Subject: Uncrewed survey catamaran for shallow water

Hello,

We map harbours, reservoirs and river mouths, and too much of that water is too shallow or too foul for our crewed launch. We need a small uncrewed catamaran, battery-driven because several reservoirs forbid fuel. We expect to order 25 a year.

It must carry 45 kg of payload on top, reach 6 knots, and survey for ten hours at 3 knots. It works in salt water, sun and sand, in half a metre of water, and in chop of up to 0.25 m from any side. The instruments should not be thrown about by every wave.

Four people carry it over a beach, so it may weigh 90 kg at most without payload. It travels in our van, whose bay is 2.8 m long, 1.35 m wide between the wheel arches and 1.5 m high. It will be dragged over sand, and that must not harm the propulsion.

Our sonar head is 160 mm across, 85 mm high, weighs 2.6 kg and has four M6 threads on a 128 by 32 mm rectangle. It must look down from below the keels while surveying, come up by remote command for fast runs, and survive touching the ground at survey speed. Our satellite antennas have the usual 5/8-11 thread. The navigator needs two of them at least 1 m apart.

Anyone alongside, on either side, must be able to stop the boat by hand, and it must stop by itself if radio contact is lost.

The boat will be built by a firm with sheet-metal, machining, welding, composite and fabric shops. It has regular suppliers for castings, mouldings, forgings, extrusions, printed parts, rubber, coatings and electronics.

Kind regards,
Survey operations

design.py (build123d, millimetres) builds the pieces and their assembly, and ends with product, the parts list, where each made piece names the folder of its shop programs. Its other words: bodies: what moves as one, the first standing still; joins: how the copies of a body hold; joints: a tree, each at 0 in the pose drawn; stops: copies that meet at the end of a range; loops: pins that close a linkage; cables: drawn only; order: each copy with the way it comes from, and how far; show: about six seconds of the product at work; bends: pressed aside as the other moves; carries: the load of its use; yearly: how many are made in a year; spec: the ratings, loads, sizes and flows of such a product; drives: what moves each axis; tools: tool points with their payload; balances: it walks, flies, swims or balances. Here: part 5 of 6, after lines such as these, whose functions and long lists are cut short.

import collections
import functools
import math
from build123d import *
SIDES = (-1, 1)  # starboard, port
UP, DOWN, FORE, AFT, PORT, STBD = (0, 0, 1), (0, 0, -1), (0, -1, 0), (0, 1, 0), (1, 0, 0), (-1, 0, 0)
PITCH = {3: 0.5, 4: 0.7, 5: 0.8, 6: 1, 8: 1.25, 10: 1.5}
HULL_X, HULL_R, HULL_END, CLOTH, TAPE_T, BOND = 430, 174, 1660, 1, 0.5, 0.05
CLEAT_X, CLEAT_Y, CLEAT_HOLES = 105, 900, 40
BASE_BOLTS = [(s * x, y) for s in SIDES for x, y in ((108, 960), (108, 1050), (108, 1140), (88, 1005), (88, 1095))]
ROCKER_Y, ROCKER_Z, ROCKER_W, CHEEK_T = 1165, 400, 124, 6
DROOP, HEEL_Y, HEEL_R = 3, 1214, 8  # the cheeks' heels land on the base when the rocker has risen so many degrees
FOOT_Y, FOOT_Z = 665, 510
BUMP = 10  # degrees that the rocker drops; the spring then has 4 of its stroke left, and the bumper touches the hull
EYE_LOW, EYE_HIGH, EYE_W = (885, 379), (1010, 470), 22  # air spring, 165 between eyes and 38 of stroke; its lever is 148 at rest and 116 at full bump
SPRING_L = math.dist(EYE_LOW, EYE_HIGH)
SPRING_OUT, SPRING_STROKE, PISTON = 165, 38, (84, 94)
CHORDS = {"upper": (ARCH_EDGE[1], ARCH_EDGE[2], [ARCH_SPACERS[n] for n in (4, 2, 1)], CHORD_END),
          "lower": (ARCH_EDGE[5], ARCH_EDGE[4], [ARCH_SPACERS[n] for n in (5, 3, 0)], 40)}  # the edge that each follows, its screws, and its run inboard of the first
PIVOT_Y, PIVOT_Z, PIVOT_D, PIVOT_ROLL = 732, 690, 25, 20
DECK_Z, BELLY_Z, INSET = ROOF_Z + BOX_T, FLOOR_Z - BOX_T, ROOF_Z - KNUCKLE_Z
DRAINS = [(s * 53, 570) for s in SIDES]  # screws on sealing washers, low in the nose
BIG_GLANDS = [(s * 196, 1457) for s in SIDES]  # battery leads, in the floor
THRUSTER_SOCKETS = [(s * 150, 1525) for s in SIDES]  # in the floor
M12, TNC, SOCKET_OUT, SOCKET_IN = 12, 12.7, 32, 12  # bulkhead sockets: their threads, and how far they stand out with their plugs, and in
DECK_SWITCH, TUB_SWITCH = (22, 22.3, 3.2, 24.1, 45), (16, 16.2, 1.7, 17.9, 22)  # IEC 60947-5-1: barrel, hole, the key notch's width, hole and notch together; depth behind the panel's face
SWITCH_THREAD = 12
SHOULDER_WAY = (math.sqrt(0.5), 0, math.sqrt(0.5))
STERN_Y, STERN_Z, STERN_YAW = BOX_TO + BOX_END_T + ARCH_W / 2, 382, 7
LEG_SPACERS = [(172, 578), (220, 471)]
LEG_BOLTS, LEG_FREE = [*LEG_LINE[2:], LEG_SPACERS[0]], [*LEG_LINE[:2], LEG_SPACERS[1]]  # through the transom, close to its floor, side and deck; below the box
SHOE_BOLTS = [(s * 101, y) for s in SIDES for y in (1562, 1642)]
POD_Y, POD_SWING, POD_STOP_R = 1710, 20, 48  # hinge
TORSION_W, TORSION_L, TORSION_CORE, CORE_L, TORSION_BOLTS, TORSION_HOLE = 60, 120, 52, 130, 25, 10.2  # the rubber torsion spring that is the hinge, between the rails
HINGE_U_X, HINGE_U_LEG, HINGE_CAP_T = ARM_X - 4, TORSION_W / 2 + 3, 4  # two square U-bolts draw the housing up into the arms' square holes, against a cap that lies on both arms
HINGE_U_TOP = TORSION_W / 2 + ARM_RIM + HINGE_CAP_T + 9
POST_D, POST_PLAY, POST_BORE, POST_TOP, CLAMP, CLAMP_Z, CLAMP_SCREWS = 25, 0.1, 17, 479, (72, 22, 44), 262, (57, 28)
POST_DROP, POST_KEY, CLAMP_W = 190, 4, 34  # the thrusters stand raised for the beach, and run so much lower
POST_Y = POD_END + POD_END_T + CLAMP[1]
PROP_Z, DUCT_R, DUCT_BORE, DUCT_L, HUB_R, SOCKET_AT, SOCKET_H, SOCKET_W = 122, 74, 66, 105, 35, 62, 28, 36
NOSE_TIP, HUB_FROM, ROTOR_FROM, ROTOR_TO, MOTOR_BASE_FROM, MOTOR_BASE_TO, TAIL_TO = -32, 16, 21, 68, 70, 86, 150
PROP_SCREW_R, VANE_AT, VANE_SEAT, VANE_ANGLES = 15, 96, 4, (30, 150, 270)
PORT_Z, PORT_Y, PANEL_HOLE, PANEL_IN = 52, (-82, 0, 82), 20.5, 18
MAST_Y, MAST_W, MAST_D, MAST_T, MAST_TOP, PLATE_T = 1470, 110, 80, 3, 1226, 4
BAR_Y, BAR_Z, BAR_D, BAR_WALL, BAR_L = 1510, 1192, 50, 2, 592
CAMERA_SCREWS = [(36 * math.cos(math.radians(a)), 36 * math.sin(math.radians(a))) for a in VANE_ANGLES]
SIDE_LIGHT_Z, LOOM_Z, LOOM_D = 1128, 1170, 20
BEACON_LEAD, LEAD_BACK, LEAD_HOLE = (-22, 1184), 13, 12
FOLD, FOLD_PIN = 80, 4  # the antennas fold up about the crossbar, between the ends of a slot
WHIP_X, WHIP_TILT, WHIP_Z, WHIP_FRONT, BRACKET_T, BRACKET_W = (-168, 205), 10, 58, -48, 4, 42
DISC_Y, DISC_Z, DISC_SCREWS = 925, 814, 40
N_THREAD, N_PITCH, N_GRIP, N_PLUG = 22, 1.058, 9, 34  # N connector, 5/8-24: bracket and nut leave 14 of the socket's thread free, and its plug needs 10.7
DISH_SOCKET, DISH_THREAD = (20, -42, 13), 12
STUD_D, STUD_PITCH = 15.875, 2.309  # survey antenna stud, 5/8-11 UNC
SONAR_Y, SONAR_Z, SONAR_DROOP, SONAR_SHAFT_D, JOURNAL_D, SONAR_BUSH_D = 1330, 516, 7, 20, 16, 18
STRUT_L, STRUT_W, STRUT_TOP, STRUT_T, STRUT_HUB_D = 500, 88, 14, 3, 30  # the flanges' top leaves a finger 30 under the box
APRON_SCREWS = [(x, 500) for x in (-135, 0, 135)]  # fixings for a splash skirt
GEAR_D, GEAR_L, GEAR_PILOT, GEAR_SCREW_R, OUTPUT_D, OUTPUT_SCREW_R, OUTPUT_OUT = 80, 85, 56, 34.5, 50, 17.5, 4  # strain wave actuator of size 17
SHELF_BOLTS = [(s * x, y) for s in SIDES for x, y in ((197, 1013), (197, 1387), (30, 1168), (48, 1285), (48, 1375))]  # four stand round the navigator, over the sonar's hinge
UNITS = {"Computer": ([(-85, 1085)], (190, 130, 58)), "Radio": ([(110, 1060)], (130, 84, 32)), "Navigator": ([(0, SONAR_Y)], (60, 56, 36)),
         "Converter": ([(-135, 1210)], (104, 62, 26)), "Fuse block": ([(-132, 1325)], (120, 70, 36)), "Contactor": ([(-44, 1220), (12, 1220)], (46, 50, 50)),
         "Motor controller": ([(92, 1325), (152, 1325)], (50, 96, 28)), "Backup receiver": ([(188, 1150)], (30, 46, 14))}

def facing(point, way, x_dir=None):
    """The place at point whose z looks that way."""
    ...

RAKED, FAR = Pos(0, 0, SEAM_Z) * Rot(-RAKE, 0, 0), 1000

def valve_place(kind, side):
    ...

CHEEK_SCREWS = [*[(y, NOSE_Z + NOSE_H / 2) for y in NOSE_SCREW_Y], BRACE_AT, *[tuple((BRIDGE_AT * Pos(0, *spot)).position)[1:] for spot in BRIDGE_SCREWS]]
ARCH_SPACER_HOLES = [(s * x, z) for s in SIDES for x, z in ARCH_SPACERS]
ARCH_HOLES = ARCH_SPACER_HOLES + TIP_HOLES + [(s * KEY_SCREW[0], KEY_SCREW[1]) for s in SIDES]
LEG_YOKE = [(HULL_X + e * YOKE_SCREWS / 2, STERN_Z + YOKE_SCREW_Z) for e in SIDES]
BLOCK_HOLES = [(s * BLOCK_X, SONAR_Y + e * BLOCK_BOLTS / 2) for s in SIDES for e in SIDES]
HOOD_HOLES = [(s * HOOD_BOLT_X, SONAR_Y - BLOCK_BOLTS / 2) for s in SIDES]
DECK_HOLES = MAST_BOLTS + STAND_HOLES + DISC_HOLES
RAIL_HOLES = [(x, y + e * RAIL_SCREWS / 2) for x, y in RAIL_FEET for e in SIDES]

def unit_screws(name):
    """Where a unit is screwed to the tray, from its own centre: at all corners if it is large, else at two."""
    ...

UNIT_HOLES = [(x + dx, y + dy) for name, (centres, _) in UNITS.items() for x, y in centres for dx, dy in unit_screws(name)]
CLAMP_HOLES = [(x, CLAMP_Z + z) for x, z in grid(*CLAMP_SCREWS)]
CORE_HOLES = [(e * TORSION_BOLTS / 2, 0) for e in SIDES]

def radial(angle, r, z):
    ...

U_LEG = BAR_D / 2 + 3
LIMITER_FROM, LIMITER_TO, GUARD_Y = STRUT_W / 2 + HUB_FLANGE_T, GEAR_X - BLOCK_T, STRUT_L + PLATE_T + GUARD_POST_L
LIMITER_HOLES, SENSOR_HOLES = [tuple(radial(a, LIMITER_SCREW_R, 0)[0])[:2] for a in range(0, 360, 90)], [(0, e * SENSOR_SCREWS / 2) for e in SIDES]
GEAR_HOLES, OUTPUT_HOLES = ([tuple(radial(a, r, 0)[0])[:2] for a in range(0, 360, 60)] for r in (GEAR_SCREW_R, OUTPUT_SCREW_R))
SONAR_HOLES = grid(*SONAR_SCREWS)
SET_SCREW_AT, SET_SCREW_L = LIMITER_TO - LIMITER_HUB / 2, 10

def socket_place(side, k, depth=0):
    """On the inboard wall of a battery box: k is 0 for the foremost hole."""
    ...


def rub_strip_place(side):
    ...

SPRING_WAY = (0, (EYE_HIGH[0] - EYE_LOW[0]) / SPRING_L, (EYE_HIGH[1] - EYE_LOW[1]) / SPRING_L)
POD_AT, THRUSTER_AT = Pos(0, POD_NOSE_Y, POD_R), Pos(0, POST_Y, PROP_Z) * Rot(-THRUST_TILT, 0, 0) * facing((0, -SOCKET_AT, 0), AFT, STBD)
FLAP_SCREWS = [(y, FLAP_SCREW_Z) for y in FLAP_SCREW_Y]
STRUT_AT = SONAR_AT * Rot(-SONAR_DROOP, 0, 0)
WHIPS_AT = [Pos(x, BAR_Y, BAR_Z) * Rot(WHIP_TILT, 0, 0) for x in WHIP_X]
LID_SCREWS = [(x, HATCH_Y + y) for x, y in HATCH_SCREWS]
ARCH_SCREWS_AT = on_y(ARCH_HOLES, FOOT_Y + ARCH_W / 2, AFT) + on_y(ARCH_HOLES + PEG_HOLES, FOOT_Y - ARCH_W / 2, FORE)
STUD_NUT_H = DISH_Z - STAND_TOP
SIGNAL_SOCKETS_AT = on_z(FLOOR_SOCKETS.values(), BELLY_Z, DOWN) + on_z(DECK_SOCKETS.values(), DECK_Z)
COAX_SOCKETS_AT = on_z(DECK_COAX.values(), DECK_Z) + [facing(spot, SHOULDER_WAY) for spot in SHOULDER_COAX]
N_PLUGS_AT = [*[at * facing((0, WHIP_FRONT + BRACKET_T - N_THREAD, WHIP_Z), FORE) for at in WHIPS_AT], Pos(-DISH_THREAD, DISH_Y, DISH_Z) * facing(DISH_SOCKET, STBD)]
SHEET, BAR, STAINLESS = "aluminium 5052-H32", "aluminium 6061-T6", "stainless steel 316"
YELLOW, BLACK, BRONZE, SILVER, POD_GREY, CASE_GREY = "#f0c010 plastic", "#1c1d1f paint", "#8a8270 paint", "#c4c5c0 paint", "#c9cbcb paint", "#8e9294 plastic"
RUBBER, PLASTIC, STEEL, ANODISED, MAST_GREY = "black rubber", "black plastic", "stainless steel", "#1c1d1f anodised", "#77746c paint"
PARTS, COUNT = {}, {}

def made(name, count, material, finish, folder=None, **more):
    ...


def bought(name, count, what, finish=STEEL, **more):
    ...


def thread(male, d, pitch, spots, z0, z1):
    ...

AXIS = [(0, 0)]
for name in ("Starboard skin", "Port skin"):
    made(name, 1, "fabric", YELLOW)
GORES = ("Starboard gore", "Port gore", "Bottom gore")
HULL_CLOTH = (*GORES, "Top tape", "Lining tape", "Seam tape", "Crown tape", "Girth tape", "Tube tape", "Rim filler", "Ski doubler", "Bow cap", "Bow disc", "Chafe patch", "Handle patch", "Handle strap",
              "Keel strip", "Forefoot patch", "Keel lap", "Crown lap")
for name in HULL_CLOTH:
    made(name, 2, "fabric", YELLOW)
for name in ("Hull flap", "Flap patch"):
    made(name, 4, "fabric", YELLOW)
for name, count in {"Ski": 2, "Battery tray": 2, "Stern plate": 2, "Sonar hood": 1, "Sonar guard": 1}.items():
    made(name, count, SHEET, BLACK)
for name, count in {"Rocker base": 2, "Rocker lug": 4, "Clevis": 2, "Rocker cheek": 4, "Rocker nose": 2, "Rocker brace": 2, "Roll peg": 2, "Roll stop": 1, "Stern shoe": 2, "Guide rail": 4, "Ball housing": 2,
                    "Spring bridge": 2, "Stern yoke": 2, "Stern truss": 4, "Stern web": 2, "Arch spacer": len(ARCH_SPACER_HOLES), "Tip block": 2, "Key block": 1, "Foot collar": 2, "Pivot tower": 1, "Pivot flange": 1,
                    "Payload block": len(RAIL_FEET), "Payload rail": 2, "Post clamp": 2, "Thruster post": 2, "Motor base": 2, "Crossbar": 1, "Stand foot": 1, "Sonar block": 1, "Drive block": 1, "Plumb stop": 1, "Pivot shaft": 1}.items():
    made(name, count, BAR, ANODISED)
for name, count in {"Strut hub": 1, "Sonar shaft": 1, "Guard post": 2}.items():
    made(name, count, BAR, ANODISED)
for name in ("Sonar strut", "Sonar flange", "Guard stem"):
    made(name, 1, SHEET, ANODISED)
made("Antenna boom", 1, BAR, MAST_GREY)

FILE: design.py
made("Stern spacer", 2 * len(LEG_SPACERS), BAR, ANODISED)
for name in ("Upper chord", "Lower chord"):
    made(name, 2, SHEET, BRONZE)
for name in ("Arch front plate", "Arch rear plate"):
    made(name, 1, BAR, BRONZE)
for name in ("Box floor", "Box nose", "Box transom", "Starboard box cheek", "Port box cheek", "Starboard box side", "Port box side", "Box deck", "Hatch frame", "Lid rim", "Lid crown", "Pivot pad"):
    made(name, 1, SHEET, SILVER)
for name, count in {"Floor boss": len(BLOCK_HOLES + HOOD_HOLES + SHELF_BOLTS), "Deck boss": len(DECK_HOLES), "Pod boss": 2 * len(CLAMP_HOLES)}.items():
    made(name, count, BAR, "aluminium", "Boss")
made("Vent boss", 2, BAR, "aluminium")
for name, (count, folder) in {"Keelson": (2, None), "Lid rib": (2, None), "Pod frame": (2, None), "Deck rib": (2, "Short rib"), "Pod rib": (4, None), "Skeg rib": (2, None)}.items():
    made(name, count, SHEET, "aluminium", folder)
for name, count in {"Pod shell": 2, "Pod nose": 2, "Pod ramp": 2, "Pod transom": 2, "Pod arm": 4, "Pod skeg": 2, "Skeg runner": 2}.items():
    made(name, count, SHEET, POD_GREY)
for name in ("Mast foot", "Mast", "Mast cap", "Antenna stand"):
    made(name, 1, SHEET, MAST_GREY)
for name, count in {"Cross pin": 2, "Stop pin": 2, "Clevis pin": 2, "Stern rod": 2, "Lanyard tab": 2, "Propeller shaft": 2, "Antenna bracket": 2, "Hinge shim": 4}.items():
    made(name, count, STAINLESS, STEEL)
made("Spring pin", 2, STAINLESS, STEEL, "Clevis pin")
made("Electronics tray", 1, SHEET, "aluminium")
made("Antenna post", 1, BAR, "aluminium", threads=thread(True, STUD_D, STUD_PITCH, AXIS, DISC_Z - DECK_Z + 4, DISC_Z - DECK_Z + 18))
made("Yoke bush", 4, "acetal (POM)", PLASTIC)
made("Pivot sleeve", 1, "acetal (POM)", PLASTIC)
made("Hinge spacer", 4, "acetal (POM)", PLASTIC)
made("Hinge cap", 2, BAR, ANODISED)
made("Stern handle", 2, BAR, ANODISED, "Rocker brace")
made("Bumper", 2, "HDPE", PLASTIC)
for name, count in {"Duct": 2, "Tail cone": 2, "Starboard propeller": 1, "Port propeller": 1}.items():
    made(name, count, "PA12", PLASTIC)
made("Mast head", 1, "PA12", "#6f757b plastic")
made("Lens cap", 1, "PA12", "#a4a7aa plastic")
for name in ("Inner cap strap", "Outer cap strap"):
    made(name, 1, "fabric", PLASTIC)
for name, count in {"Battery mat": 2, "Rub strip": 2}.items():
    made(name, count, "rubber EPDM", RUBBER)
for name, count in {"Hatch gasket": 1, "Battery gasket": 2, "Pack cradle": 2}.items():
    made(name, count, "foam", RUBBER)
made("Battery tub", 2, "ASA", "#55585a plastic")
made("Battery lid", 2, "ASA", CASE_GREY)
made("Control board", 1, "FR4", "green plastic")

for name, (count, size) in {  # all of A4 stainless; screws in tapped metal are set in medium thread locker, which also keeps salt water from the aluminium
    "Flap screw": (4 * len(FLAP_SCREWS), "ISO7380 M4x6"), "Flap washer": (4 * len(FLAP_SCREWS), "ISO7089 M4"),
    "Cleat screw": (4, "ISO7380 M5x16"), "Bonding stud": (2, "ISO7380 M5x40"), "Bonding nut": (2, "ISO7040 M5"), "Lug screw": (8, "ISO10642 M5x16"),
    "Clevis screw": (8, "ISO10642 M5x12"), "Bump screw": (4, "ISO10642 M5x20"), "Ski bolt": (2 * len(BASE_BOLTS + SHOE_BOLTS), "ISO7380 M6x20"), "Ski nut": (2 * len(BASE_BOLTS + SHOE_BOLTS), "ISO7040 M6"),
    "Rocker clip": (8, "DIN6799 9"), "Cheek screw": (4 * len(CHEEK_SCREWS), "ISO7380 M6x16"), "Nose screw": (4, "ISO4762 M5x8"),
    "Spring clip": (4, "DIN6799 9"), "Bumper screw": (4, "ISO4762 M6x30"), "Bumper washer": (4, "ISO7089 M6"), "Tab screw": (2, "ISO7380 M4x8"), "Rail screw": (12, "ISO10642 M5x16"),
    "Housing screw": (4, "ISO10642 M5x12"), "Rod clip": (4, "DIN6799 9"), "Leg screw": (2 * len(LEG_FREE + LEG_YOKE), "ISO7380 M6x16"), "Stern screw": (2 * len(LEG_BOLTS + LEG_FREE + LEG_YOKE), "ISO7380 M6x16"),
    "Transom screw": (2 * len(LEG_BOLTS), "ISO7380 M6x20"), "Arch screw": (len(ARCH_SCREWS_AT), "ISO7380 M6x16"), "Arch washer": (len(ARCH_SCREWS_AT), "ISO7089 M6"),
    "Tower screw": (2, "ISO7380 M6x25"), "Flange screw": (4, "ISO10642 M6x25"),
    "Stop screw": (1, "ISO4762 M8x30"), "Lid screw": (len(LID_SCREWS), "ISO7380 M4x12"), "Payload screw": (len(RAIL_HOLES), "ISO7380 M5x12"), "Tray screw": (len(SHELF_BOLTS), "ISO7380 M5x10"),
    "Unit screw": (len(UNIT_HOLES), "ISO7380 M4x8"), "Board standoff": (4, "STANDOFF M3x10"), "Board screw": (4, "ISO7380 M3x8"), "Pod clip": (4, "DIN6799 9"), "Clamp screw": (8, "ISO4762 M5x20"),
    "Pinch screw": (4, "ISO4762 M5x20"), "Key screw": (2, "ISO7380 M4x8"), "Fold pin": (2, "ISO7380 M4x8"), "Hinge screw": (8, "ISO4762 M10x25"),
    "Hinge nut": (8, "ISO7040 M6"), "Handle screw": (4, "ISO7380 M6x16"),
    "Post screw": (4, "ISO7380 M5x12"), "Vane screw": (6, "TAPPING 3.5x16"), "Tail screw": (6, "ISO4762 M3x12"), "Rotor clip": (2, "DIN6799 6"), "Propeller screw": (6, "ISO7380 M3x10"),
    "Battery bolt": (8, "ISO7380 M5x16"), "Battery nut": (8, "ISO7040 M5"), "Deck screw": (6, "ISO7380 M5x16"), "Bar bolt": (1, "ISO4762 M6x75"), "Bar nut": (1, "ISO7040 M6"),
    "Head screw": (2, "ISO4762 M3x12"), "Camera screw": (3, "ISO7380 M4x10"), "Beacon screw": (2, "ISO7380 M3x8"), "Wind screw": (1, "ISO7380 M4x10"), "U-bolt nut": (4, "ISO7040 M6"),
    "Foot screw": (2, "ISO4762 M5x30"), "Stand screw": (4, "ISO7380 M5x12"), "Hood screw": (2, "ISO7380 M5x12"), "Block screw": (4, "ISO4762 M5x25"), "Gear screw": (len(GEAR_HOLES), "ISO10642 M5x20"),
    "Output screw": (len(OUTPUT_HOLES), "ISO10642 M5x20"), "Plumb screw": (2, "ISO7380 M6x20"), "Limiter screw": (len(LIMITER_HOLES), "ISO4762 M6x16"), "Set screw": (1, "ISO4026 M5x10"),
    "Sensor screw": (2, "ISO7380 M4x12"), "Guard bolt": (4, "ISO7380 M6x16"), "Sonar screw": (4, "ISO7380 M6x16"),
    "Drain screw": (len(DRAINS), "ISO7380 M5x8"), "Apron screw": (len(APRON_SCREWS), "ISO7380 M5x10"), "Apron nut": (len(APRON_SCREWS), "ISO7040 M5"),
}.items():
    bought(name, count, size)

bought("Handle grip", 2, "rubber grip for a 25 mm boat handle", RUBBER, material="rubber EPDM", grams=50)
bought("Fill valve", 2, "inflatable boat fill valve in a bonding boot", PLASTIC, material="PVC", grams=70)
bought("Relief valve", 2, "inflatable boat relief valve 0.25 bar in a bonding boot", PLASTIC, material="PVC", grams=40)
bought("Cleat", 2, "nylon horn cleat 160 with two M5 inserts", PLASTIC, material="PA6", grams=50, threads=thread(False, 5, 0.8, [(0, e * CLEAT_HOLES / 2) for e in SIDES], 0, 16))
for name, (count, size) in {"Rocker bush": (4, "12x14x7"), "Sonar bush": (1, "16x18x12")}.items():
    bought(name, count, f"flanged polymer plain bearing {size}", "#d9d4c0 plastic", material="acetal (POM)", grams=1)
for name in ("Bearing outer ring", "Bearing inner ring"):
    bought(name, 4, "zirconia ball bearing 608, 8 x 22 x 7, open, for sea water", "#ecebe4 plastic", material="ceramic", grams=4.5)
bought("Shaft washer", 2, "stainless shim washer DIN 988 8 x 14 x 1", material=STAINLESS, grams=0.8)
bought("Bump stop", 4, "rubber buffer 25 x 40 with a stainless M5 insert, 70 Shore A", RUBBER, material="rubber NR", grams=26, threads=thread(False, 5, 0.8, AXIS, 0, 8))
bought("Bump seat", 4, "aluminium spacer 5.5 x 25 x 10", ANODISED, material=BAR, grams=13)
for name, finish, grams in (("Air spring damper", "#7a5a2c paint", 110), ("Air spring can", BLACK, 130)):
    bought(name, 2, "air spring with damper and valve, 165 x 38", finish, material=BAR, grams=grams)  # pumped to 3 bar for 300 N at sag, or with the payload to 6 bar
TORSION_UNIT = "rubber torsion spring unit 38 x 120 in aluminium, 30 degrees each way, 156 N m at 20"  # it holds the pod level afloat, so that the thruster stays under water
bought("Hinge housing", 2, TORSION_UNIT, "aluminium", material=BAR, grams=390)
bought("Hinge core", 2, TORSION_UNIT, "aluminium", material=BAR, grams=445, threads=[t for s in SIDES for t in thread(False, 10, 1.5, CORE_HOLES, s * CORE_L / 2, s * (CORE_L / 2 - 25))])
bought("Hinge U-bolt", 4, "stainless square U-bolt M6 for a 60 box section", material=STAINLESS, grams=50, threads=thread(True, 6, 1, [(0, e * HINGE_U_LEG) for e in SIDES], HINGE_U_TOP, TORSION_W / 2))
SET_THREAD = {"male": False, "d": 5, "pitch": PITCH[5], "from": [0, -SONAR_SHAFT_D / 2 - SET_SCREW_L, SET_SCREW_AT], "to": [0, -SONAR_SHAFT_D / 2, SET_SCREW_AT]}
bought("Torque limiter", 1, "sealed single-position ball-detent torque limiter, set and locked at 65 N m within 5 %, keyed bore 20, in anodised aluminium", ANODISED, material=BAR, grams=450,
       threads=[*thread(False, 6, 1, LIMITER_HOLES, LIMITER_FROM, LIMITER_FROM + 12), SET_THREAD])
bought("Shaft key", 1, "stainless parallel key DIN 6885 A 6 x 6 x 28", material=STAINLESS, grams=8)
bought("Angle sensor", 1, "potted Hall angle sensor IP68, 5 V 15 mA, 0.1 degree", PLASTIC, material="PA6", grams=20)
bought("Sensor magnet", 1, "MAGNET 6x3")  # magnetised across, and sealed in by its glue
bought("Lid spacer", len(LID_SCREWS), "stainless spacer 4.3 x 8 x 4", material=STAINLESS, grams=1.1)
for name, count, d in (("Transom seal", 2 * len(LEG_BOLTS), 6), ("Payload seal", len(RAIL_HOLES), 5), ("Drain seal", len(DRAINS), 5)):
    bought(name, count, f"self-centring bonded sealing washer M{d}, stainless with an NBR lip", material=STAINLESS, grams=0.5)
bought("Pod vent", 2, "membrane vent M8 with O-ring, IP68", PLASTIC, material="PA6", grams=2, threads=thread(True, 8, 1.25, AXIS, 0, -12))
bought("Release pin", 2, "ball-lock quick-release pin 10 x 80 with ring", material=STAINLESS, grams=70)
bought("Lanyard ferrule", 4, "stainless ferrule for 1.5 wire rope", material=STAINLESS, grams=0.7)
LOCK_PIN = "stainless lock pin 6 x 60 with a hinged square wire bail"
bought("Lock pin", 1, LOCK_PIN, material=STAINLESS, grams=18)
bought("Lock bail", 1, LOCK_PIN, material="stainless spring steel 301", grams=6, flexible=True)
for name, grams in (("Stern bearing race", 9), ("Stern bearing ball", 8)):
    bought(name, 2, "stainless spherical plain bearing GE12, PTFE lined", material=STAINLESS, grams=grams)
bought("Bearing retainer", 2, "stainless single-turn spiral retaining ring for a bore of 22", material="stainless spring steel 301", grams=0.4, flexible=True)
for name, grams in (("Pivot bearing race", 60), ("Pivot bearing ball", 55)):
    bought(name, 1, "stainless spherical plain bearing GE25, PTFE lined", material=STAINLESS, grams=grams)
bought("Rod end", 2, "stainless rod end M10, wide angle, PTFE lined", material=STAINLESS, grams=55, threads=thread(True, 10, 1.5, AXIS, 17, 65))
bought("Rod end ball", 2, "stainless rod end M10, wide angle, PTFE lined", material=STAINLESS, grams=20)
bought("Roll buffer", 1, "rubber sleeve 32 x 42 x 28, 90 Shore A", RUBBER, material="rubber EPDM", grams=20)
bought("Power gland", len(BIG_GLANDS), "IP68 cable gland M20 x 1.5 with sealing washer", PLASTIC, material="PA6", grams=10, threads=thread(True, 20, 1.5, AXIS, 0, -10))
for name, count in {"Floor nut": len(BIG_GLANDS + THRUSTER_SOCKETS), "Socket nut": 4, "Vent nut": 1}.items():
    bought(name, count, "gland lock nut M20 x 1.5", PLASTIC, material="PA6", grams=2, threads=thread(False, 20, 1.5, AXIS, 0, 5))
for kind, places, what, size, d, pitch, height in (("Signal", SIGNAL_SOCKETS_AT, "IP68 bulkhead socket and keyed plug M12, 30 V 4 A", "M12 x 1", M12, 1, 4),
                                                   ("Coax", COAX_SOCKETS_AT, "IP68 TNC bulkhead socket and plug", "1/2-28", TNC, 0.907, 3)):
    bought(f"{kind} socket", len(places), what, PLASTIC, material="brass C360", grams=22, threads=thread(True, d, pitch, AXIS, 0, -SOCKET_IN))
    bought(f"{kind} nut", len(places), f"bulkhead nut {size}", material="brass C360", grams=3, threads=thread(False, d, pitch, AXIS, 0, height))
for name, (count, what, finish, grams) in {"Battery vent": (2, "membrane vent M20 with O-ring, IP68", CASE_GREY, 8), "Box vent": (1, "membrane vent M20 with O-ring, IP68", CASE_GREY, 8),
                                           "Thruster socket": (2, "IP68 socket and keyed plug, 3 x 50 A", PLASTIC, 70), "Power socket": (2, "IP68 socket and keyed plug, 2 x 50 A and 4 signal poles", PLASTIC, 70)}.items():
    bought(name, count, what, finish, material="PA6", grams=grams, threads=thread(True, 20, 1.5, AXIS, 0, -PANEL_IN))
STOP_SWITCH, STOP_RED = "one-piece latching emergency stop switch IP67, 24 V 3 A", "#c8202a plastic"
for name, (count, switch, what, finish, grams) in {"Deck stop button": (2, DECK_SWITCH, f"{STOP_SWITCH}, head 40", STOP_RED, 50), "Stop button": (1, TUB_SWITCH, f"{STOP_SWITCH}, head 28, short body", STOP_RED, 45),
                                                   "Main switch": (1, DECK_SWITCH, "one-piece key-operated main switch IP67, 32 V 16 A, whose key comes out only when it is off", PLASTIC, 40), "Blanking plug": (1, TUB_SWITCH, "blanking plug with gasket", PLASTIC, 6)}.items():
    bought(name, count, f"{what}, for a keyed hole of {switch[1]}", finish, material="PA6", grams=grams, threads=thread(True, switch[0], 1, AXIS, 0, -SWITCH_THREAD))
for name, count, switch in (("Switch nut", 3, DECK_SWITCH), ("Button nut", 2, TUB_SWITCH)):
    bought(name, count, f"switch lock nut M{switch[0]} x 1", PLASTIC, material="PA6", grams=2, threads=thread(False, switch[0], 1, AXIS, 0, 4))
for name, (what, finish, grams) in {
    "Computer": ("fanless computer 12 V 25 W with network switch, CAN port and satellite receiver", BLACK, 1300), "Radio": ("encrypted mesh radio 12 V 8 W", "aluminium", 350),
    "Navigator": ("inertial navigator with two satellite receivers, 12 V 3 W", "#b3261e paint", 140), "Converter": ("DC converter 18-36 V to 12 V 150 W", "aluminium", 280),
    "Fuse block": ("fuse block 58 V with minus bus: 2 x 40 A, 10 A behind two diodes, 5 A, two fused sense taps, and signal terminals", PLASTIC, 220), "Contactor": ("sealed contactor 60 V 50 A, coil 12 V 0.25 A", PLASTIC, 150),
    "Motor controller": ("sensorless brushless motor controller 60 V 40 A with soft start", "#27477a paint", 160), "Backup receiver": ("radio control receiver 5 V 0.1 A", PLASTIC, 15),
}.items():
    bought(name, len(UNITS[name][0]), what, finish, material=BAR, grams=grams, threads=thread(False, 4, 0.7, unit_screws(name), 0, 9))
MOTOR = "flooded brushless outer-rotor motor 24 V 540 W, coated windings"
bought("Thruster stator", 2, MOTOR, "copper", material="copper", grams=320)
bought("Thruster rotor", 2, MOTOR, material=STAINLESS, grams=270, threads=thread(False, 3, 0.5, [tuple(radial(a, PROP_SCREW_R, 0)[0])[:2] for a in VANE_ANGLES], ROTOR_FROM, ROTOR_FROM + 7))
bought("Shaft collar", 2, "stainless clamp collar 8 x 18 x 9", material=STAINLESS, grams=14)
bought("Battery pack", 2, "lithium-ion battery 25.2 V 40 Ah 50 A with protection board, fuse, thermistor and a gauge on CAN", "#24478f plastic", material="ABS", grams=5600)
bought("Battery strap", 2, "tie-down strap 25 mm with cam buckle", PLASTIC, material="fabric", grams=60)
bought("Post plug", 2, "ribbed tube plug 25", PLASTIC, material="LDPE", grams=3)
bought("Cable clip", 4, "bonded snap-in cable clip 10", PLASTIC, material="PA6", grams=3)
bought("Strut clip", 2, "bonded snap-in cable clip 6", PLASTIC, material="PA6", grams=3)
bought("Rail plug", 4, "ribbed tube plug 19", PLASTIC, material="LDPE", grams=2)
bought("Bar spacer", 1, "aluminium spacer 6.4 x 14 x 12", "aluminium", material=BAR, grams=4)
for name, d, grip in (("Loom grommet", LOOM_D, MAST_T), ("Lead grommet", LEAD_HOLE, MAST_T), ("Cap grommet", LEAD_HOLE, PLATE_T), ("Strut grommet", LOOM_D, STRUT_T)):
    bought(name, 1, f"rubber grommet for a {d} hole in {grip} sheet", RUBBER, material="rubber EPDM", grams=1)
bought("Bar plug", 2, "ribbed tube plug 50", PLASTIC, material="LDPE", grams=9)
bought("Lamp terminal", 1, "self-adhesive gel-filled terminal block IP68, 8 poles, 24 V 5 A", CASE_GREY, material="PA6", grams=25)
bought("Camera", 1, "180 degree network camera IP67, 12 V 5 W", "#e4e5e3 plastic", material=BAR, grams=520, threads=thread(False, 4, 0.7, CAMERA_SCREWS, 0, 10))
bought("Beacon base", 1, "amber LED beacon 12 V 3 W", PLASTIC, material="PC", grams=50)
bought("Beacon lens", 1, "amber LED beacon 12 V 3 W", "#f08a0c plastic", material="PC", grams=45)
bought("Wind mount", 1, "nylon ratchet mount for a wind sensor, with an IP67 parking socket", PLASTIC, material="PA6", grams=15)
bought("Side light", 2, "self-adhesive LED side light 12 V 1 W", "#4a4d50 plastic", material="PC", grams=14)
bought("U-bolt", 2, "stainless U-bolt M6 for a 50 tube", material=STAINLESS, grams=36, threads=thread(True, 6, 1, [(0, e * U_LEG) for e in SIDES], BAR_D / 2 + 13, 15))
for name, what, grams in (("Link antenna", "omnidirectional antenna 2.4 GHz 8 dBi, N bulkhead", 190), ("Backup antenna", "omnidirectional antenna 900 MHz 3 dBi, N bulkhead", 130)):
    bought(name, 1, what, "#dcdcd6 plastic", material="ASA", grams=grams, threads=thread(True, STUD_D, N_PITCH, AXIS, 0, -N_THREAD))
bought("Antenna nut", 2, "bulkhead nut 5/8-24", material=STAINLESS, grams=4, threads=thread(False, STUD_D, N_PITCH, AXIS, 0, 4))
bought("Antenna plug", len(N_PLUGS_AT), "N plug for a 6 mm coaxial lead, IP67", material="brass C360", grams=30, threads=thread(False, STUD_D, N_PITCH, AXIS, -N_GRIP, 0))
bought("Stud bolt", 2, "stainless hexagon bolt 5/8-11 x 1.5 inch", material=STAINLESS, grams=90, threads=thread(True, STUD_D, STUD_PITCH, AXIS, 0, -38.1))
bought("Stud nut", 2, "stainless nut 5/8-11", material=STAINLESS, grams=32, threads=thread(False, STUD_D, STUD_PITCH, AXIS, 0, STUD_NUT_H))
DISH_PORT = {"male": True, "d": STUD_D, "pitch": N_PITCH, "from": list(DISH_SOCKET), "to": [DISH_SOCKET[0] - DISH_THREAD, *DISH_SOCKET[1:]]}
bought("Survey antenna", 1, "survey satellite antenna, 5/8-11 mount", "#cbc7a8 plastic", material="ASA", grams=640, threads=[*thread(False, STUD_D, STUD_PITCH, AXIS, 0, 26), DISH_PORT])
for name in ("Disc antenna", "Heading antenna"):
    bought(name, 1, "marine satellite antenna, 5/8-11 mount", "#dfe0d8 plastic", material="ASA", grams=300, threads=thread(False, STUD_D, STUD_PITCH, AXIS, 0, 26))
ACTUATOR = "sealed servo actuator IP67, 24 V 60 W, strain wave size 17 at 100 to 1, 50 N m, 70 peak, with brake, driver and output encoder"
bought("Sonar gear motor", 1, ACTUATOR, BLACK, material=BAR, grams=1000, threads=thread(False, 5, 0.8, GEAR_HOLES, 0, 10))
bought("Sonar gear output", 1, ACTUATOR, BLACK, material=BAR, grams=150, threads=thread(False, 5, 0.8, OUTPUT_HOLES, -OUTPUT_OUT, 13 - OUTPUT_OUT))
bought("Sonar head", 1, "multibeam sonar head 12 V 40 W", PLASTIC, material="acetal (POM)", grams=2600, threads=thread(False, 6, 1, SONAR_HOLES, 0, 16))

NAMES, PAYLOAD_KG = ("starboard", "port"), 45


def every(*names):
    return [f"{name}-{n + 1}" for name in names for n in range(COUNT[name])]


def of(k, *names):
    """The copies on side k: 0 is starboard, 1 is port."""
    return [copy for name in names for copy in every(name)[k * COUNT[name] // 2:(k + 1) * COUNT[name] // 2]]


def one(k, name, n=0):
    return of(k, name)[n]


def handed(k, name):
    return f"{NAMES[k].title()} {name}-1"


# ---------------------------------------------------------------- bodies, joins and joints

bodies = {"box": [], "arch": every("Arch front plate", "Arch rear plate", "Upper chord", "Lower chord", "Arch spacer", "Roll peg", "Arch washer", "Arch screw", "Tip block", "Key block", "Foot collar", "Rod end",
                                   "Pivot tower", "Tower screw", "Pivot shaft", "Pivot sleeve", "Lock pin", "Lock bail", "Pivot bearing ball"),
          "sonar": every("Sonar strut", "Strut hub", "Sonar shaft", "Output screw", "Shaft key", "Torque limiter", "Set screw", "Limiter screw", "Sensor magnet", "Strut clip", "Strut grommet", "Sonar gear output",
                         "Sonar flange", "Guard stem", "Guard post", "Sonar guard", "Guard bolt", "Sonar head", "Sonar screw")}
BOX_SEAMS = [(f"{side} box {a}", b) for side in ("Starboard", "Port") for a, b in (("cheek", "Box floor"), ("side", "Box floor"), ("cheek", "Box nose"), ("side", "Box transom"), ("cheek", f"{side} box side"),
                                                                                  ("cheek", "Box deck"), ("side", "Box deck"))]
WELDS = BOX_SEAMS + [(a, b) for a in ("Box nose", "Box transom") for b in ("Box floor", "Box deck")] + [("Pivot pad", "Box nose"), ("Hatch frame", "Box deck"), ("Deck rib", "Box deck"), ("Lid crown", "Lid rim"),
         ("Lid rib", "Lid crown"), ("Lid rib", "Lid rim"), ("Keelson", "Box floor"), ("Keelson", "Box transom"), ("Keelson", "Box deck"), ("Mast", "Mast foot"),
         ("Mast cap", "Mast"), ("Antenna boom", "Mast"), ("Strut hub", "Sonar strut"), ("Sonar flange", "Sonar strut"), ("Guard stem", "Sonar strut"), ("Guard stem", "Sonar flange"),
         ("Floor boss", "Box floor"), ("Deck boss", "Box deck")]  # TIG
FIXED = [(a, b, "weld") for a, b in WELDS] + [("Pivot bearing race", "Pivot flange", "press"), ("Board standoff", "Electronics tray", "press"), ("Bar plug", "Crossbar", "press"), ("Sonar bush", "Sonar block", "press"),
         ("Sensor magnet", "Strut hub", "glue"), ("Roll buffer", "Roll stop", "glue"), ("Strut clip", "Sonar strut", "glue"), ("Strut grommet", "Sonar strut", "snap"),
         ("Lamp terminal", "Mast", "glue"), ("Side light", "Mast", "glue"), ("Inner cap strap", "Lens cap", "glue"), ("Outer cap strap", "Inner cap strap", "sew"),
         ("Inner cap strap", "Camera", "tie"),  # elastic, with hook-and-loop ends on the camera's body
         ("Loom grommet", "Mast", "snap"), ("Lead grommet", "Mast", "snap"), ("Cap grommet", "Mast cap", "snap")]
joins = [[a, b, how] for first, second, how in FIXED for a in every(first) for b in every(second)]
joins += [[plug, every("Payload rail")[n % 2], "press"] for n, plug in enumerate(every("Rail plug"))]
joins += [[every("Payload rail")[n % 2], post, "glue"] for n, post in enumerate(every("Payload block"))]
PLUMB, SHAFT_AFT, SHAFT_FORE = 90 - SONAR_DROOP, *[tuple(Plane(THRUSTER_AT).z_dir * e) for e in (1, -1)]
joints = [{"name": "arch pivot", "type": "ball", "on": "box", "moves": "arch", "at": [0, PIVOT_Y, PIVOT_Z], "axis": AFT, "range": {"tilt": [-6, 6], "lean": [-5, 5], "turn": [-PIVOT_ROLL, PIVOT_ROLL]},
           "holds_by": "load"},  # the water under the hulls sets it
          {"name": "sonar swing", "type": "hinge", "on": "box", "moves": "sonar", "at": [0, SONAR_Y, SONAR_Z], "axis": STBD, "range": [-SONAR_DROOP, PLUMB]}]  # lowered for survey at 3 knots, raised for speed
drives = [{"joint": "sonar swing", "by": ["Sonar gear motor-1", "Sonar gear output-1"], "rated": 40, "peak": 60, "speed": 7, "brake": True}]
loops, bends, stops = [], [], [{"joint": "sonar swing", "at": PLUMB, "between": ["Sonar strut-1", "Plumb stop-1"]}]

for k, (s, side) in enumerate(zip(SIDES, NAMES)):
    x, skin = s * HULL_X, handed(k, "skin")
    bodies[f"{side} stern rod"] = of(k, "Stern rod", "Rod clip", "Stern bearing ball")
    bodies[f"{side} hull"] = [skin, ("Blanking plug-1", "Stop button-1")[k], *of(
        k, "Ski", *HULL_CLOTH, "Handle grip", "Hull flap", "Flap patch", "Stern plate", "Fill valve", "Relief valve", "Flap washer", "Flap screw", "Cleat", "Cleat screw", "Bonding stud", "Bonding nut", "Rocker base", "Rocker lug",
        "Clevis", "Lug screw", "Clevis screw", "Bump seat", "Bump stop", "Bump screw", "Ski bolt", "Ski nut", "Cross pin", "Rocker clip", "Clevis pin", "Stern shoe", "Guide rail", "Ball housing", "Rail screw",
        "Housing screw", "Stern bearing race", "Bearing retainer", "Hinge core", "Hinge shim", "Hinge screw", "Stop pin", "Pod clip", "Battery tray", "Battery bolt", "Battery nut", "Battery mat", "Battery tub", "Pack cradle",
        "Battery pack", "Battery gasket", "Battery lid", "Battery strap", "Battery vent", "Power socket", "Socket nut", "Button nut")]
    bodies[f"{side} rocker"] = of(k, "Rocker cheek", "Rocker bush", "Rocker nose", "Rocker brace", "Cheek screw", "Nose screw", "Spring bridge", "Spring pin", "Spring clip", "Bumper", "Bumper washer",
                                  "Bumper screw", "Release pin", "Lanyard tab", "Tab screw", "Lanyard ferrule", "Rod end ball")
    bodies[f"{side} damper"], bodies[f"{side} air can"] = of(k, "Air spring damper"), of(k, "Air spring can")
    bodies[f"{side} pod"] = of(k, "Pod shell", "Pod nose", "Pod ramp", "Pod transom", "Pod frame", "Pod rib", "Pod boss", "Vent boss", "Pod vent", "Pod arm", "Hinge housing", "Rub strip",
                               "Pod skeg", "Skeg runner", "Skeg rib", "Hinge U-bolt", "Hinge cap", "Hinge nut", "Hinge spacer", "Stern handle", "Handle screw", "Cable clip", "Post clamp", "Clamp screw", "Pinch screw", "Key screw")
    bodies[f"{side} thruster"] = of(k, "Thruster post", "Post plug", "Post screw", "Duct", "Tail cone", "Vane screw", "Motor base", "Tail screw", "Bearing outer ring", "Thruster stator")
    bodies[f"{side} propeller"] = [handed(k, "propeller"), *of(k, "Thruster rotor", "Propeller shaft", "Rotor clip", "Bearing inner ring", "Shaft washer", "Shaft collar", "Propeller screw")]
    bodies[f"{side} antenna"] = [("Link antenna-1", "Backup antenna-1")[k], every("Antenna plug")[k], *of(k, "Antenna bracket", "Fold pin", "U-bolt", "U-bolt nut", "Antenna nut")]

    joins += [[copy, skin, "glue"] for copy in of(k, "Girth tape", "Tube tape", "Rim filler", "Ski doubler", "Keel strip", "Fill valve", "Relief valve", "Hull flap")]
    joins += [[copy, gore, "glue"] for gore in of(k, *GORES) for copy in of(k, "Lining tape", "Seam tape", "Bow cap")]
    joins += [[copy, gore, "glue"] for gore in of(k, *GORES[:2]) for copy in of(k, "Top tape", "Crown tape", "Girth tape", "Ski doubler", "Keel strip")]
    joins += [[one(k, patch), copy, "glue"] for patch, under in (("Forefoot patch", ("Chafe patch", "Keel strip")), ("Keel lap", ("Lining tape", "Girth tape")), ("Crown lap", ("Top tape", "Girth tape", "Tube tape")))
              for copy in of(k, *under)]
    joins += [[a, b, how] for first, second, how in (
        ("Chafe patch", "Bottom gore", "glue"), ("Bow disc", "Bow cap", "glue"), ("Handle patch", "Crown tape", "glue"), ("Tube tape", "Stern plate", "glue"), ("Rim filler", "Stern plate", "glue"),
        ("Handle strap", "Handle patch", "sew"), ("Handle grip", "Handle strap", "glue"), ("Stern bearing race", "Ball housing", "press"), ("Bearing retainer", "Ball housing", "snap"), ("Yoke bush", "Stern yoke", "press"),
        ("Release pin", "Rocker nose", "snap"),  # its ball locks behind the nose until the button is pressed
        ("Battery strap", "Battery tray", "tie"),  # threaded through the tray's slots and shut by its cam buckle
        ("Battery mat", "Battery tray", "glue"),  # self-adhesive
        ("Pack cradle", "Battery tub", "glue"), ("Post plug", "Thruster post", "press"), ("Cable clip", "Pod shell", "glue"),
        ("Pod nose", "Pod shell", "weld"), ("Pod ramp", "Pod shell", "weld"), ("Pod transom", "Pod shell", "weld"), ("Pod transom", "Pod ramp", "weld"),
        ("Pod skeg", "Pod ramp", "weld"), ("Skeg runner", "Pod skeg", "weld"), ("Skeg rib", "Pod ramp", "weld"), ("Skeg rib", "Pod shell", "weld"),
        ("Pod boss", "Pod transom", "weld"), ("Pod arm", "Pod shell", "weld"), ("Rub strip", "Pod shell", "glue"), ("Pod frame", "Pod shell", "weld"), ("Pod rib", "Pod transom", "weld"), ("Vent boss", "Pod transom", "weld"),
        ("Bearing outer ring", "Motor base", "press"), ("Bearing inner ring", "Propeller shaft", "glue"), ("Thruster stator", "Motor base", "glue"), ("Thruster rotor", "Propeller shaft", "press"),
        ("Shaft collar", "Propeller shaft", "clamp"), ("Battery gasket", "Battery lid", "glue"), ("Battery pack", "Battery tub", "glue")) for a in of(k, first) for b in of(k, second)]
    joins += [[a, b, "press"] for a, b in zip(of(k, "Rocker bush"), of(k, "Rocker cheek"))]
    joins += [[a, b, "glue"] for a, b in zip(of(k, "Flap patch"), of(k, "Hull flap"))]

    hinge = lambda name, on, moves, y, z, axis, **more: {"name": f"{side} {name}", "type": "hinge", "on": on, "moves": f"{side} {moves}", "at": [x, y, z], "axis": axis, **more}
    joints += [hinge("stern pitch", "box", "stern rod", STERN_Y, STERN_Z, STBD, range=[-10.5, 15]),  # as far as arch and rocker let the bow fall and rise
               hinge("stern yaw", f"{side} stern rod", "hull", STERN_Y, STERN_Z, UP, range=[-STERN_YAW, STERN_YAW]),
               hinge("rocker", f"{side} hull", "rocker", ROCKER_Y, ROCKER_Z, PORT, range=[-DROOP, BUMP]),
               hinge("spring eye", f"{side} hull", "damper", *EYE_LOW, PORT, range=[-9, 3]),
               {"name": f"{side} spring", "type": "slide", "on": f"{side} damper", "moves": f"{side} air can", "at": [x, *EYE_LOW], "axis": SPRING_WAY,
                "range": [SPRING_OUT - SPRING_STROKE - SPRING_L, SPRING_OUT - SPRING_L], "holds_by": of(k, "Air spring damper", "Air spring can")},  # the air between them carries it
               hinge("pod", f"{side} hull", "pod", POD_Y, STERN_Z, PORT, range=[-POD_SWING, POD_SWING], holds_by=of(k, "Hinge housing", "Hinge core")),  # the rubber between them centres it
               {"name": f"{side} thruster depth", "type": "slide", "on": f"{side} pod", "moves": f"{side} thruster", "at": [x, POST_Y, CLAMP_Z], "axis": DOWN, "range": [0, POST_DROP],
                "holds_by": of(k, "Post clamp", "Thruster post")},
               hinge("propeller", f"{side} thruster", "propeller", POST_Y, PROP_Z, SHAFT_AFT),
               {"name": f"{side} antenna fold", "type": "hinge", "on": "box", "moves": f"{side} antenna", "at": [WHIP_X[k], BAR_Y, BAR_Z], "axis": PORT, "range": [0, FOLD],
                "holds_by": [one(k, "U-bolt"), "Crossbar-1"]}]
    loops += [{"type": "ball", "between": ["arch", f"{side} rocker"], "at": [x, FOOT_Y, FOOT_Z], "axis": AFT},
              {"between": [f"{side} air can", f"{side} rocker"], "at": [x, *EYE_HIGH], "axis": PORT}]
    stops += [{"joint": f"{side} pod", "at": e * POD_SWING, "between": [one(k, "Pod arm"), one(k, "Stop pin")]} for e in SIDES]
    stops += [{"joint": f"{side} thruster depth", "at": end, "between": of(k, "Key screw", "Thruster post")} for end in (0, POST_DROP)]
    stops += [{"joint": "arch pivot.turn", "at": s * PIVOT_ROLL, "between": [one(k, "Roll peg"), "Roll buffer-1"]}]
    stops += [{"joint": f"{side} rocker", "at": -DROOP, "between": [one(k, "Rocker cheek"), one(k, "Rocker base")]},
              {"joint": f"{side} rocker", "at": BUMP, "between": of(k, "Bumper", "Crown tape")}]  # by then the buffers are squeezed, and carry the load
    bends += [[buffer, one(k, "Rocker brace")] for buffer in of(k, "Bump stop")]
    stops += [{"joint": f"{side} antenna fold", "at": end, "between": [one(k, "Fold pin"), "Crossbar-1"]} for end in (0, FOLD)]
    drives += [{"joint": f"{side} propeller", "by": of(k, "Thruster stator", "Thruster rotor"), "rated": 1.5, "peak": 2, "speed": 18000}]  # 540 W in, 470 W at 3,000 rpm

# ---------------------------------------------------------------- order of assembly


def put(what, way=None, travel=40, **more):
    return {"put": [what] if isinstance(what, str) else what, **({"from": list(way), "travel": travel} if way else {}), **more}


def group(name, *steps):
    return {"group": name, "steps": list(steps)}


def from_both_sides(copies, travel=30):
    return [put(copies[:len(copies) // 2], STBD, travel), put(copies[len(copies) // 2:], PORT, travel)]


def way_of(place):
    return tuple(Plane(place).z_dir)

def float_steps(k):
    """One hull with its ski, suspension and stern foot; its pod; its battery box."""
    s, side, here = SIDES[k], NAMES[k], functools.partial(of, k)
    inboard, outboard, wall = (-s, 0, 0), (s, 0, 0), way_of(socket_place(s, 0))
    raked_up, raked_down = way_of(RAKED), way_of(RAKED * Rot(180, 0, 0))
    cheeks, bolts, nuts = here("Rocker cheek"), here("Ski bolt"), here("Ski nut")
    bearings = [[one(k, name, n) for name in ("Bearing outer ring", "Bearing inner ring")] for n in (0, 1)]
    return [
        group(f"{side} handle", put(here("Handle patch")), put(here("Handle strap"), UP), put(here("Handle grip"), UP, 60)),
        # the bow's seams are rolled down on its form, and the tube's on a beam; the girth seam and its laps are pressed through the open stern, and the stern plate goes in last
        group(f"{side} bow", put(here("Bottom gore")), put(here("Lining tape"), raked_up, 80), put(here("Starboard gore"), STBD, 220), put(here("Top tape"), PORT, 60), put(here("Port gore"), PORT, 220),
              put(here("Seam tape"), raked_down, 150), put(here("Chafe patch"), raked_down, 150), put(here("Crown tape"), UP, 80), put(here("Bow cap"), FORE, 80), put(here("Bow disc"), FORE),
              put(f"@{side} handle", UP, 80)),
        group(f"{side} hull", put(handed(k, "skin")), put(here("Fill valve", "Relief valve"), way_of(valve_place("fill", -s)), 60), put(here("Tube tape"), AFT, 700), put(here("Girth tape"), FORE, 220),
              put(f"@{side} bow", FORE, 220), put(here("Keel lap"), path=[[0, 0, 100], [0, 900, 0]]), put(here("Crown lap"), path=[[0, 0, -100], [0, 760, 0]]), put(here("Keel strip"), DOWN),
              put(here("Forefoot patch"), DOWN, 60), put(here("Ski doubler"), UP, 80), *from_both_sides(here("Hull flap"), 80), *from_both_sides(here("Flap patch")),
              put(here("Rim filler"), AFT), put(here("Stern plate"), AFT, 80)),
        group(f"{side} spring", put(here("Spring bridge")), put(here("Air spring damper", "Air spring can"), FORE), put(here("Spring pin"), PORT, 100), put(here("Spring clip"), UP, 20)),
        group(f"{side} rocker", put(here("Rocker nose")), put(cheeks[0], STBD), put(here("Rocker brace"), PORT), put(f"@{side} spring", PORT), put(cheeks[1], PORT), *from_both_sides(here("Cheek screw")),
              *from_both_sides(here("Rocker bush")), put(here("Nose screw", "Bumper"), DOWN), put(here("Bumper washer"), DOWN, 70), put(here("Bumper screw"), DOWN, 70), put(here("Lanyard tab"), FORE),
              put(here("Tab screw", "Lanyard ferrule"), FORE)),
        group(f"{side} suspension", put(here("Rocker base")), put(here("Rocker lug", "Clevis"), UP), put(here("Lug screw", "Clevis screw"), DOWN), put(f"@{side} rocker", UP, 100),
              put([one(k, "Cross pin"), one(k, "Clevis pin")], outboard, 220), put(here("Rocker clip"), UP, 20), put(here("Bump seat"), FORE), put(here("Bump stop"), FORE), put(here("Bump screw"), DOWN)),
        group(f"{side} stern foot", put(here("Ball housing")), put(here("Stern bearing race", "Stern bearing ball"), PORT), put(here("Bearing retainer"), PORT), put(here("Stern shoe"), DOWN),
              put(here("Guide rail"), UP), put(here("Rail screw", "Housing screw"), DOWN)),
        group(f"{side} float", put(here("Ski")), put([f"@{side} suspension"], UP, 60), put([f"@{side} stern foot"], UP, 60), put(bolts, UP), put(nuts, DOWN), put(here("Battery tray", "Cleat"), UP, 60),
              put(here("Battery bolt"), UP), put(here("Battery nut", "Cleat screw", "Bonding stud"), DOWN, 60), put(here("Bonding nut"), UP, 60), put(here("Battery mat"), UP, 60),
              put(f"@{side} hull", DOWN, 200), *from_both_sides(here("Flap washer")), *from_both_sides(here("Flap screw"))),
        group(f"{side} rotor", put(here("Thruster rotor")), put(here("Propeller shaft"), SHAFT_AFT), put(here("Rotor clip"), PORT, 20)),
        group(f"{side} motor", put(here("Motor base")), put(bearings[0], SHAFT_FORE), put(bearings[1], SHAFT_AFT), put(here("Thruster stator"), SHAFT_FORE, 50), put(f"@{side} rotor", SHAFT_FORE, 80),
              put(here("Shaft washer"), SHAFT_AFT), put(here("Shaft collar"), SHAFT_AFT), put(here("Tail cone"), SHAFT_AFT), put(here("Tail screw"), SHAFT_AFT, 70),
              put(handed(k, "propeller"), SHAFT_FORE, 60), put(here("Propeller screw"), SHAFT_FORE)),
        group(f"{side} thruster", put(here("Duct")), put(f"@{side} motor", SHAFT_AFT, 100), *[put(copy, way_of(THRUSTER_AT * facing(*radial(a, 1, 0)))) for copy, a in zip(here("Vane screw"), VANE_ANGLES)],
              put(here("Thruster post"), UP), *from_both_sides(here("Post screw"))),
        group(f"{side} transom", put(here("Pod transom")), put(here("Pod boss", "Vent boss"), FORE), put(here("Pod rib"), FORE)),
        group(f"{side} skeg", put(here("Pod skeg")), put(here("Skeg runner"), DOWN)),
        group(f"{side} ramp", put(here("Pod ramp")), put(here("Skeg rib"), UP), put(f"@{side} skeg", DOWN, 200)),
        group(f"{side} pod", put(here("Pod shell")), put(here("Pod frame"), FORE, 200), put(here("Pod nose"), FORE, 120), put(f"@{side} ramp", DOWN, 240), put(f"@{side} transom", AFT), put(here("Pod arm"), UP),
              put(here("Hinge U-bolt", "Stern handle"), UP, 90), *from_both_sides(here("Handle screw")), put(here("Hinge housing", "Hinge core"), PORT, 140), put(here("Hinge cap"), UP), put(here("Hinge nut"), UP),
              *from_both_sides(here("Hinge spacer")), put(here("Pod vent"), AFT), put(here("Rub strip"), way_of(rub_strip_place(s))), put(here("Cable clip"), UP), put(here("Post clamp"), AFT),
              put(here("Clamp screw"), AFT, 60), put(f"@{side} thruster", DOWN, 300), put(here("Pinch screw", "Key screw"), PORT), put(here("Post plug"), UP)),
        group(f"{side} battery lid", put(here("Battery lid")), put(here("Battery gasket"), DOWN)),
        group(f"{side} battery", put(here("Battery tub")), put([*here("Battery vent", "Power socket"), ("Blanking plug-1", "Stop button-1")[k]], wall), put(here("Socket nut", "Button nut"), [-v for v in wall], 25),
              put(here("Pack cradle"), UP, 130), put(here("Battery pack"), UP, 150), put(f"@{side} battery lid", UP, 80)),
    ]


def arch_steps():
    washers, screws, n = every("Arch washer"), every("Arch screw"), len(ARCH_HOLES)
    upper, lower = ([copy for copy, (x, z) in zip(every("Arch spacer"), ARCH_SPACER_HOLES) if (abs(x), z) in screwed] for _, _, screwed, _ in CHORDS.values())
    return [put("Arch rear plate-1"), put(every("Upper chord", "Lower chord", "Tip block", "Key block"), FORE), put(upper, DOWN, 18), put(lower, UP, 18),
            put(washers[:n], AFT), put(screws[:n], AFT), put("Arch front plate-1", FORE), put(every("Roll peg"), AFT, 100),
            put(washers[n:], FORE), put(screws[n:], FORE), put(every("Foot collar"), DOWN), *[put(of(k, "Rod end", "Rod end ball"), DOWN, 70) for k in (0, 1)], put("Pivot tower-1", UP), put(every("Tower screw"), UP)]


def leg_steps(k):
    side, front, rear = NAMES[k], one(k, "Stern truss", 1 - k), one(k, "Stern truss", k)
    return [group(f"{side} yoke", put(of(k, "Stern yoke")), *[put(one(k, "Yoke bush", n), path=[[-s * 9.6, 0, 0], [0, 0, -50]]) for n, s in enumerate(SIDES)]),
            group(f"{side} leg", put(rear), put(of(k, "Stern web", "Stern spacer"), FORE), put(f"@{side} yoke", FORE), put(of(k, "Stern screw"), AFT), put(front, FORE), put(of(k, "Leg screw"), FORE))]


STRUT_UP, STRUT_DOWN, STRUT_OUT, STRUT_IN = (way_of(STRUT_AT * facing((0, 0, 0), way)) for way in (UP, DOWN, AFT, FORE))
sockets, socket_nuts, switch_nuts = every("Signal socket", "Coax socket"), every("Signal nut", "Coax nut"), every("Switch nut")
order = [
    *float_steps(0), *float_steps(1), *leg_steps(0), *leg_steps(1), group("arch", *arch_steps()),
    group("deck", put("Box deck-1"), put(every("Deck boss"), DOWN), put(every("Deck rib"), DOWN), put("Hatch frame-1", UP)),
    group("nose", put("Box nose-1"), put("Pivot pad-1", FORE)),
    group("pivot", put("Pivot flange-1"), put(every("Pivot bearing race", "Pivot bearing ball"), AFT), put("Pivot shaft-1", AFT, 120)),
    group("tray", put("Electronics tray-1"), put(every("Board standoff"), DOWN), put(every(*UNITS), UP), put(every("Unit screw"), DOWN), put("Control board-1", UP, 80), put(every("Board screw"), UP, 80)),
    group("crown", put("Lid crown-1"), put(every("Lid rib"), DOWN)),
    group("lid", put("Lid rim-1"), put("@crown", UP), put(every("Payload block"), UP), put(every("Payload seal"), DOWN), put(every("Payload screw"), DOWN),
          put(every("Payload rail"), PORT, 320), *from_both_sides(every("Rail plug"))),
    group("hood", put("Sonar hood-1"), put(every("Apron screw"), FORE), put(every("Apron nut"), AFT)),
    group("block", put("Sonar block-1"), put("Sonar bush-1", PORT), put("Angle sensor-1", STBD), put(every("Sensor screw"), STBD)),
    group("strut", put("Sonar strut-1"), put("Strut hub-1", PORT, 160), put("Sonar flange-1", STRUT_OUT), put("Guard stem-1", STRUT_DOWN, 80), put("Sensor magnet-1", STBD), put(every("Strut clip"), STRUT_UP, 70),
          put("Strut grommet-1", STBD)),
    group("sonar", put("Drive block-1"), put(every("Sonar gear motor", "Sonar gear output"), PORT), put(every("Gear screw"), STBD), put("Sonar shaft-1", STBD), put(every("Output screw"), STBD, 60),
          put("Shaft key-1", STRUT_OUT), put("Torque limiter-1", STBD, 50), put("Set screw-1", STRUT_DOWN, 60), put("@strut", STBD), put(every("Limiter screw"), STBD, 110), put("Plumb stop-1", STBD), put("@block", STBD),
          *from_both_sides(every("Plumb screw")), put("Sonar head-1", STRUT_OUT, 120), put(every("Guard post"), STRUT_OUT), put(every("Sonar screw") + every("Guard bolt")[:2], STRUT_IN),
          put("Sonar guard-1", STRUT_OUT), put(every("Guard bolt")[2:], STRUT_OUT)),
    group("mast", put("Mast foot-1"), put("Mast-1", UP), put("Mast cap-1", UP), put("Antenna boom-1", AFT, 100), put(every("Loom grommet", "Lead grommet"), FORE), put("Cap grommet-1", UP),
          put("Bar spacer-1", AFT, 100), put("Crossbar-1", PORT, 400), put("Bar bolt-1", FORE, 90), put("Bar nut-1", AFT), *from_both_sides(every("Bar plug")),
          *from_both_sides(every("Side light")), put("Lamp terminal-1", FORE), put("Mast head-1", FORE, 70), put(every("Head screw"), FORE, 70), put("Camera-1", FORE), put(every("Camera screw"), AFT, 100),
          put("Lens cap-1", FORE, 60), put("Inner cap strap-1", FORE, 100), put("Outer cap strap-1", FORE, 100), put(every("Beacon base", "Beacon lens"), UP), put("Wind mount-1", UP),
          put(every("Beacon screw", "Wind screw"), UP, 100), put(every("Antenna bracket"), way_of(WHIPS_AT[0])),
          put(every("U-bolt"), way_of(WHIPS_AT[0] * Rot(180, 0, 0)), 90), put(every("U-bolt nut", "Fold pin"), way_of(WHIPS_AT[0]), 70),
          put(every("Link antenna", "Backup antenna"), way_of(WHIPS_AT[0] * Rot(-90, 0, 0)), 100), put(every("Antenna nut"), way_of(N_PLUGS_AT[0])), put(every("Antenna plug")[:2], way_of(N_PLUGS_AT[0])),
          put("Stud bolt-2", DOWN, 70), put("Stud nut-2", UP), put("Heading antenna-1", UP)),
    group("stand", put("Antenna stand-1"), put("Stud bolt-1", DOWN, 130), put("Stud nut-1", UP)),
    group("body", put("Box floor-1"), put(every("Floor boss"), UP), put("@nose", FORE), put("Box transom-1", AFT), put(every("Keelson"), UP, 200), put(every("Starboard box cheek", "Port box cheek"), UP, 200),
          put(every("Starboard box side", "Port box side"), UP, 200), put("@deck", UP), put(every("Power gland", "Thruster socket") + sockets[:3], DOWN),
          put(every("Floor nut") + socket_nuts[:3], path=[[0, 0, 60], [0, -200, 0], [0, 0, 200]]),
          put(sockets[3:-2] + every("Deck stop button", "Main switch"), UP), put(socket_nuts[3:-2], path=[[0, 0, -40], [0, -200, 0], [0, 0, 120]]),
          *[put(nuts, path=[[0, 0, -55], [0, -200, 0], [-s * 60, 0, 0], [0, 0, 135]]) for s, nuts in zip(SIDES, (switch_nuts[:2], switch_nuts[2:]))], put(sockets[-2:], SHOULDER_WAY),
          put(socket_nuts[-2:], path=[[-30, 0, -30], [-120, 80, 0], [0, 0, 120]]), put("Box vent-1", AFT), put("Vent nut-1", path=[[0, -240, 0], [0, 0, 120]]),
          put("Roll stop-1", FORE), put("Stop screw-1", FORE), put("Roll buffer-1", FORE), put(every("Drain seal"), FORE), put(every("Drain screw"), FORE),
          *[put(f"@{side} leg", AFT) for side in NAMES],
          *[put(of(k, name), path=[[0, -240, 0], [0, 0, 8], [-s * 90, 0, 0], [0, 0, 200]]) for name in ("Transom seal", "Transom screw") for k, s in enumerate(SIDES)],
          put("@pivot", FORE), put(every("Flange screw"), FORE), put("Pivot sleeve-1", FORE, 100), put("@hood", DOWN, 80),
          put(every("Hood screw"), DOWN, 80), put("@sonar", DOWN, 200), put(every("Block screw"), DOWN, 80), put("@tray", UP, 200), put(every("Tray screw"), UP, 200), put("Hatch gasket-1", UP),
          put(every("Lid spacer"), UP), put("@lid", UP, 60),
          put(every("Lid screw"), UP), put("@arch", FORE, 100), put(every("Lock pin", "Lock bail"), PORT, 90)),
    put("@starboard float"), put("@port float", PORT, 100),
    *[put(f"@{side} battery", UP, 150) for side in NAMES], put(every("Battery strap"), in_place="tied"),
    put("@body", UP, 300), *[put(of(k, "Stern rod"), (s, 0, 0), 240) for k, s in enumerate(SIDES)], put(every("Rod clip"), FORE, 20), put(every("Release pin"), FORE, 100),
    *[put(f"@{side} pod", AFT, 120) for side in NAMES], put(every("Hinge shim"), UP, 60), *[step for k in (0, 1) for step in from_both_sides(of(k, "Hinge screw"), 40)],
    *[put(of(k, "Stop pin"), (s, 0, 0), 200) for k, s in enumerate(SIDES)], put(every("Pod clip"), UP, 20),
    put("@mast", UP), put(every("Deck screw")[:4], path=[[0, 0, 100], [0, 1100, 0]]), put("Antenna post-1", UP), put(every("Deck screw")[4:], UP, 600), put("Disc antenna-1", UP), put("Stand foot-1", UP), put(every("Foot screw"), UP), put("@stand", UP),
    *from_both_sides(every("Stand screw")), put("Survey antenna-1", UP), put("Antenna plug-3", STBD),
]

# ---------------------------------------------------------------- cables


def lead(d, corners, body="box", then=(), finish=RUBBER):
    """A cable that rounds each corner of a line as widely as its legs allow; then lists (corner's number, body) where it passes on to another body."""
    points, body_at = [Vector(p) for p in corners], lambda n: [body, *[other for start, other in then if n >= start]][-1]
    legs = [b - a for a, b in zip(points, points[1:])]
    room = [leg.length / (1 if n in (0, len(legs) - 1) else 2) for n, leg in enumerate(legs)]
    marks = [(0, points[0], legs[0])]
    for n in range(1, len(legs)):
        reach = min(room[n - 1], room[n], 12 * d)
        marks += [(n, points[n] - legs[n - 1].normalized() * reach, legs[n - 1]), (n, points[n] + legs[n].normalized() * reach, legs[n])]
    marks.append((len(legs), points[-1], legs[-1]))
    marks = [mark for before, mark in zip([None, *marks], marks) if not before or (mark[1] - before[1]).length > 0.5]
    return {"d": d, "finish": finish, "through": [[body_at(n), [round(v, 1) for v in p], [round(v, 3) for v in way.normalized()]] for n, p, way in marks]}
